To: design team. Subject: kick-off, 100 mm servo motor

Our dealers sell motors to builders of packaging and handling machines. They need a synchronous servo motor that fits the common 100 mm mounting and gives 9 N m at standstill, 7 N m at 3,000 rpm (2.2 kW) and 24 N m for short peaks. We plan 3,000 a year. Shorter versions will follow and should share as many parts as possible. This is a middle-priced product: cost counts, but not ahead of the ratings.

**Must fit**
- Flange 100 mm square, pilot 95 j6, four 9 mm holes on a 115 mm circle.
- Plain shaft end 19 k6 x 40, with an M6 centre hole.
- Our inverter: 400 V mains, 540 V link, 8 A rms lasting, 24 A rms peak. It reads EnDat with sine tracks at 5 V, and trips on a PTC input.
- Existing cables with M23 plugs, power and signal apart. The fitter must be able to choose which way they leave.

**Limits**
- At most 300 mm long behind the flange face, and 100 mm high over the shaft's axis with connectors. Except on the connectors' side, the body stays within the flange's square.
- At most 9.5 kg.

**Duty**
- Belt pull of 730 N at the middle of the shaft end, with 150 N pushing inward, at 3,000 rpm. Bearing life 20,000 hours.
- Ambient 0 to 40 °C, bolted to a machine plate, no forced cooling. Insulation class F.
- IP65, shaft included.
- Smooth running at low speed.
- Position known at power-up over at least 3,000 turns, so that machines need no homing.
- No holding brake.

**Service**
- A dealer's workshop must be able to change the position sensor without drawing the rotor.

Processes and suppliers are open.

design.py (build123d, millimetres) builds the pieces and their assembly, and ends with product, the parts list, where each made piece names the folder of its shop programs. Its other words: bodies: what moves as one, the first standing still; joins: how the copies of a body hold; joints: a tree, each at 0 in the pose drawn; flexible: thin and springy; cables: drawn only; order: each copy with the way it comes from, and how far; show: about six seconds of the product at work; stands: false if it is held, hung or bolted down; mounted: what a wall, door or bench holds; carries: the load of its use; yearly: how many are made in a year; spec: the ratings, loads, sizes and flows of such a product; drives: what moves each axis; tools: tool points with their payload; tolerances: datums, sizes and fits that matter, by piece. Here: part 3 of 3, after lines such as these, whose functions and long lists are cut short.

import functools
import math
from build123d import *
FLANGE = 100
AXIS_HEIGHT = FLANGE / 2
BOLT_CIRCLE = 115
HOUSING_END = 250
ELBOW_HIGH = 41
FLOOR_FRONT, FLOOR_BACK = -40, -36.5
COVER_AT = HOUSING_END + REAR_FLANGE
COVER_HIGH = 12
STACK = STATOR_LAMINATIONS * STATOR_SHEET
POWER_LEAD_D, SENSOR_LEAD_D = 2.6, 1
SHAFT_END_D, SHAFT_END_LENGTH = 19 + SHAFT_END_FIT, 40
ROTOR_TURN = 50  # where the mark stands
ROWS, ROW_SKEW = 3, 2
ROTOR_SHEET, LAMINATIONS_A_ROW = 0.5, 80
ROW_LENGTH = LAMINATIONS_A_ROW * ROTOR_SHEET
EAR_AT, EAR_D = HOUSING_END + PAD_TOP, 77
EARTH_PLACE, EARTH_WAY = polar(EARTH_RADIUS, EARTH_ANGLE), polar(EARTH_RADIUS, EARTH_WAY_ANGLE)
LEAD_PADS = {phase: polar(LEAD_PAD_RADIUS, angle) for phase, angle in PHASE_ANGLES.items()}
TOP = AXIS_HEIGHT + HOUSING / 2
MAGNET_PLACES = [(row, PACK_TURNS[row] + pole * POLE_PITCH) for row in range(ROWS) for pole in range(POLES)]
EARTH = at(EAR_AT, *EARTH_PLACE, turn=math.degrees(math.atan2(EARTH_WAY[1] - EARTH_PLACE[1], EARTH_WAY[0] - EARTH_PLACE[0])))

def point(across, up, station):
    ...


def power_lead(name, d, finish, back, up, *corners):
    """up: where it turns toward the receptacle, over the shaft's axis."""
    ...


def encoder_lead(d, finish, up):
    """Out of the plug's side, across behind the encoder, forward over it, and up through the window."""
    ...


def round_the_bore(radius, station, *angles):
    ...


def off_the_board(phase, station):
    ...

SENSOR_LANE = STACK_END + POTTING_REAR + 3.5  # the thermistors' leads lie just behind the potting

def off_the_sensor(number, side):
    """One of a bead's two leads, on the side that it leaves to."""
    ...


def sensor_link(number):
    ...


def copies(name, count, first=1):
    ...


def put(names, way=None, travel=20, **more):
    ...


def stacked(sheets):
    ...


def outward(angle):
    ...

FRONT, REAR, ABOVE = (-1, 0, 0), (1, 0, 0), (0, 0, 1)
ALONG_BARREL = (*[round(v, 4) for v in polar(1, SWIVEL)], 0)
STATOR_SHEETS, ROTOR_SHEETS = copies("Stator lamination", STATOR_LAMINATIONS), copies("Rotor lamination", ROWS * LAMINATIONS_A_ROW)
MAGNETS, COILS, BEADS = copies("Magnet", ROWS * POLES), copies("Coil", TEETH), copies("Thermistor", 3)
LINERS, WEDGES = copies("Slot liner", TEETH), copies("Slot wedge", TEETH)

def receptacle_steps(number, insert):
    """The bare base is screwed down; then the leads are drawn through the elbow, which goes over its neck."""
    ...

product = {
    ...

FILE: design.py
    # Motor rail: three phases from the inverter in the cabinet, 540 V link, 7.2 A lasting and 21 A peak, by the power receptacle (630 V, 30 A),
    #   three leads of 1.5 mm2 and the phase board to the twelve coils, in star. Fuses, overcurrent trip and stop circuit are the inverter's.
    # Earth: from the power receptacle, 1.5 mm2, through the rear shield's floor to its own screw under the cover; boss and fitting faces are left unpainted.
    # Thermistors: 2.5 V and 2 mA from the inverter's trip input, by two signal pins of the power receptacle, through three beads in series.
    # Encoder rail: 5 V and 0.2 A from the inverter's feedback input, by the signal receptacle and a screened lead of six pairs to the keyed plug.
    "cables": [
        power_lead("U", POWER_LEAD_D, "black plastic", -3, 29, *off_the_board("U", 190), point(5, 30, 189)),
        power_lead("V", POWER_LEAD_D, "blue plastic", -3, LEAD_PADS["V"][1], off_the_board("V", 190)[0]),
        power_lead("W", POWER_LEAD_D, "red plastic", 3, 27, *off_the_board("W", 190)),
        power_lead("PE", POWER_LEAD_D, "#9ac81e plastic", 3, EARTH_WAY[1], (EARTH * Pos(11, 0, 1.65)).position,
                   point(*EARTH_WAY, EAR_AT + 1.65), point(*EARTH_WAY, HOUSING_END + FLOOR_FRONT - 3)),
        power_lead("T1", SENSOR_LEAD_D, "white plastic", -1, 28, *off_the_sensor(0, -1), *round_the_bore(35, SENSOR_LANE, 195, 165)),
        sensor_link(0), sensor_link(1),
        power_lead("T2", SENSOR_LEAD_D, "white plastic", 1, 24, *off_the_sensor(2, 1), *round_the_bore(35, SENSOR_LANE - 1.5, 20, 50, 80, 110)),
        encoder_lead(4, "grey plastic", 28),
    ],
    # Every screw but the earth screw has a locking patch on its thread
    "order": [
        {"group": "stator", "steps": [
            *stacked(STATOR_SHEETS), put("End ring-1", FRONT, 6), put("End ring-2", REAR, 6), put(LINERS, REAR, STACK + 15),
            put(COILS, in_place="wound"), put(WEDGES, REAR, STACK + 15), put(BEADS, REAR, 15), put("Phase board-1", REAR, 6)]},
        *[{"group": f"pack {row + 1}", "steps": stacked(ROTOR_SHEETS[row * LAMINATIONS_A_ROW:(row + 1) * LAMINATIONS_A_ROW])} for row in range(ROWS)],
        {"group": "rotor", "steps": [
            put("Shaft-1"), put("Front balance ring-1", REAR, 180), *[put(f"Rotor key-{k + 1}", outward(ROTOR_TURN + 180 * k), 6) for k in range(2)],
            *[put(f"@pack {row + 1}", REAR, 170 - row * ROW_LENGTH) for row in range(ROWS)], put("Balance ring-1", REAR, 50),
            *[put(name, outward(angle), 6) for name, (_, angle) in zip(MAGNETS, MAGNET_PLACES)], put("Rotor band-1", in_place="wound"),
            put(["Rear bearing inner-1", "Rear bearing outer-1"], REAR, 20), put("Rear circlip-1", REAR, 8)]},
        {"group": "drive end", "steps": [
            put("Front shield-1"), put(["Front bearing inner-1", "Front bearing outer-1"], REAR, 25),
            put("Bearing keeper-1", REAR, 8), put(copies("Keeper screw", 4), REAR),
            put("Front O-ring-1", REAR, 26), put("@rotor", REAR, 80), put("Front circlip-1", FRONT, 56), put("Shaft seal-1", FRONT, 50)]},
        {"group": "rear end", "steps": [
            put("Rear shield-1"), put("Rear O-ring-1", FRONT, 70), put("Wave washer-1", FRONT, 33), put("Bearing O-ring-1", FRONT, 25)]},
        {"group": "encoder", "steps": [
            put(["Encoder body-1", "Encoder shaft-1", "Encoder board-1", "Encoder lid-1"]), put("Encoder spring-1", FRONT, 35),
            put(copies("Spring screw", 2), (0, 0, -1), 10), put(copies("Spring screw", 2, 3), ABOVE, 10)]},
        {"group": "cover", "steps": [put("Rear cover-1"), put("Cover O-ring-1", FRONT, 6)]},
        put("Housing-1"), put(copies("Stator pin", 2), (0, 0, -1), 8), put("@stator", FRONT, 180), put("Potting-1", in_place="poured"),
        # the stator's leads are drawn out of their hole while the rear is open; the earth lead follows from the chamber; all is wired before the rotor goes in
        put("@rear end", REAR, 75), put(copies("Rear screw", 4), REAR),
        put("Earth terminal-1", REAR, 30), put("Earth washer-1", REAR, 30), put("Earth screw-1", REAR, 40),
        # the encoder lead comes ready made and tested, and goes plug first through elbow, base, sleeve and window
        *receptacle_steps(2, "Signal insert-1"), *receptacle_steps(1, "Power insert-1"),
        put("@drive end", FRONT, 210), put(copies("Face screw", 4), FRONT, 25),
        put("@encoder", REAR, 60), put("Encoder screw-1", REAR, 70), put(copies("Spring screw", 4, 5), REAR, 40), put("Encoder plug-1", REAR, 15),
        put("@cover", REAR, 10), put(copies("Cover screw", 4), REAR),
        put("Rating plate-1", ABOVE, 5), put(copies("Plate rivet", 2), ABOVE, 6),
        put("Heat label-1", (0, -1, 0), 5), put("Heat label-2", (0, 1, 0), 5), put(copies("Dust cap", 2), ALONG_BARREL, 17),
    ],
    "show": [{"move": {"shaft": 90}, "seconds": 0.7}, {"move": {"shaft": 180}, "seconds": 0.7},
             {"move": {"shaft": 1080}, "seconds": 2.4, "steady": True}, {"move": {"shaft": 0}, "seconds": 2.2}],
    "stands": False,
    "mounted": ["Front shield-1"],
    "spec": {
        "grams": 8200,
        "size": [SHAFT_END_LENGTH + COVER_AT + COVER_HIGH, FLANGE, TOP + ELBOW_HIGH],
        "volts": 400, "watts": 2200, "ip": 65,
        "mates": [["Front shield-1", f"PCD {BOLT_CIRCLE}"]],
        "loads": [{"on": "Shaft-1", "newtons": 730, "way": [0, 0, -1], "at": [-SHAFT_END_LENGTH / 2, 0, AXIS_HEIGHT]},
                  {"on": "Shaft-1", "newtons": 150, "way": [1, 0, 0], "at": [-SHAFT_END_LENGTH, 0, AXIS_HEIGHT]},
                  {"joint": "shaft", "newton_metres": 24}],
    },
}
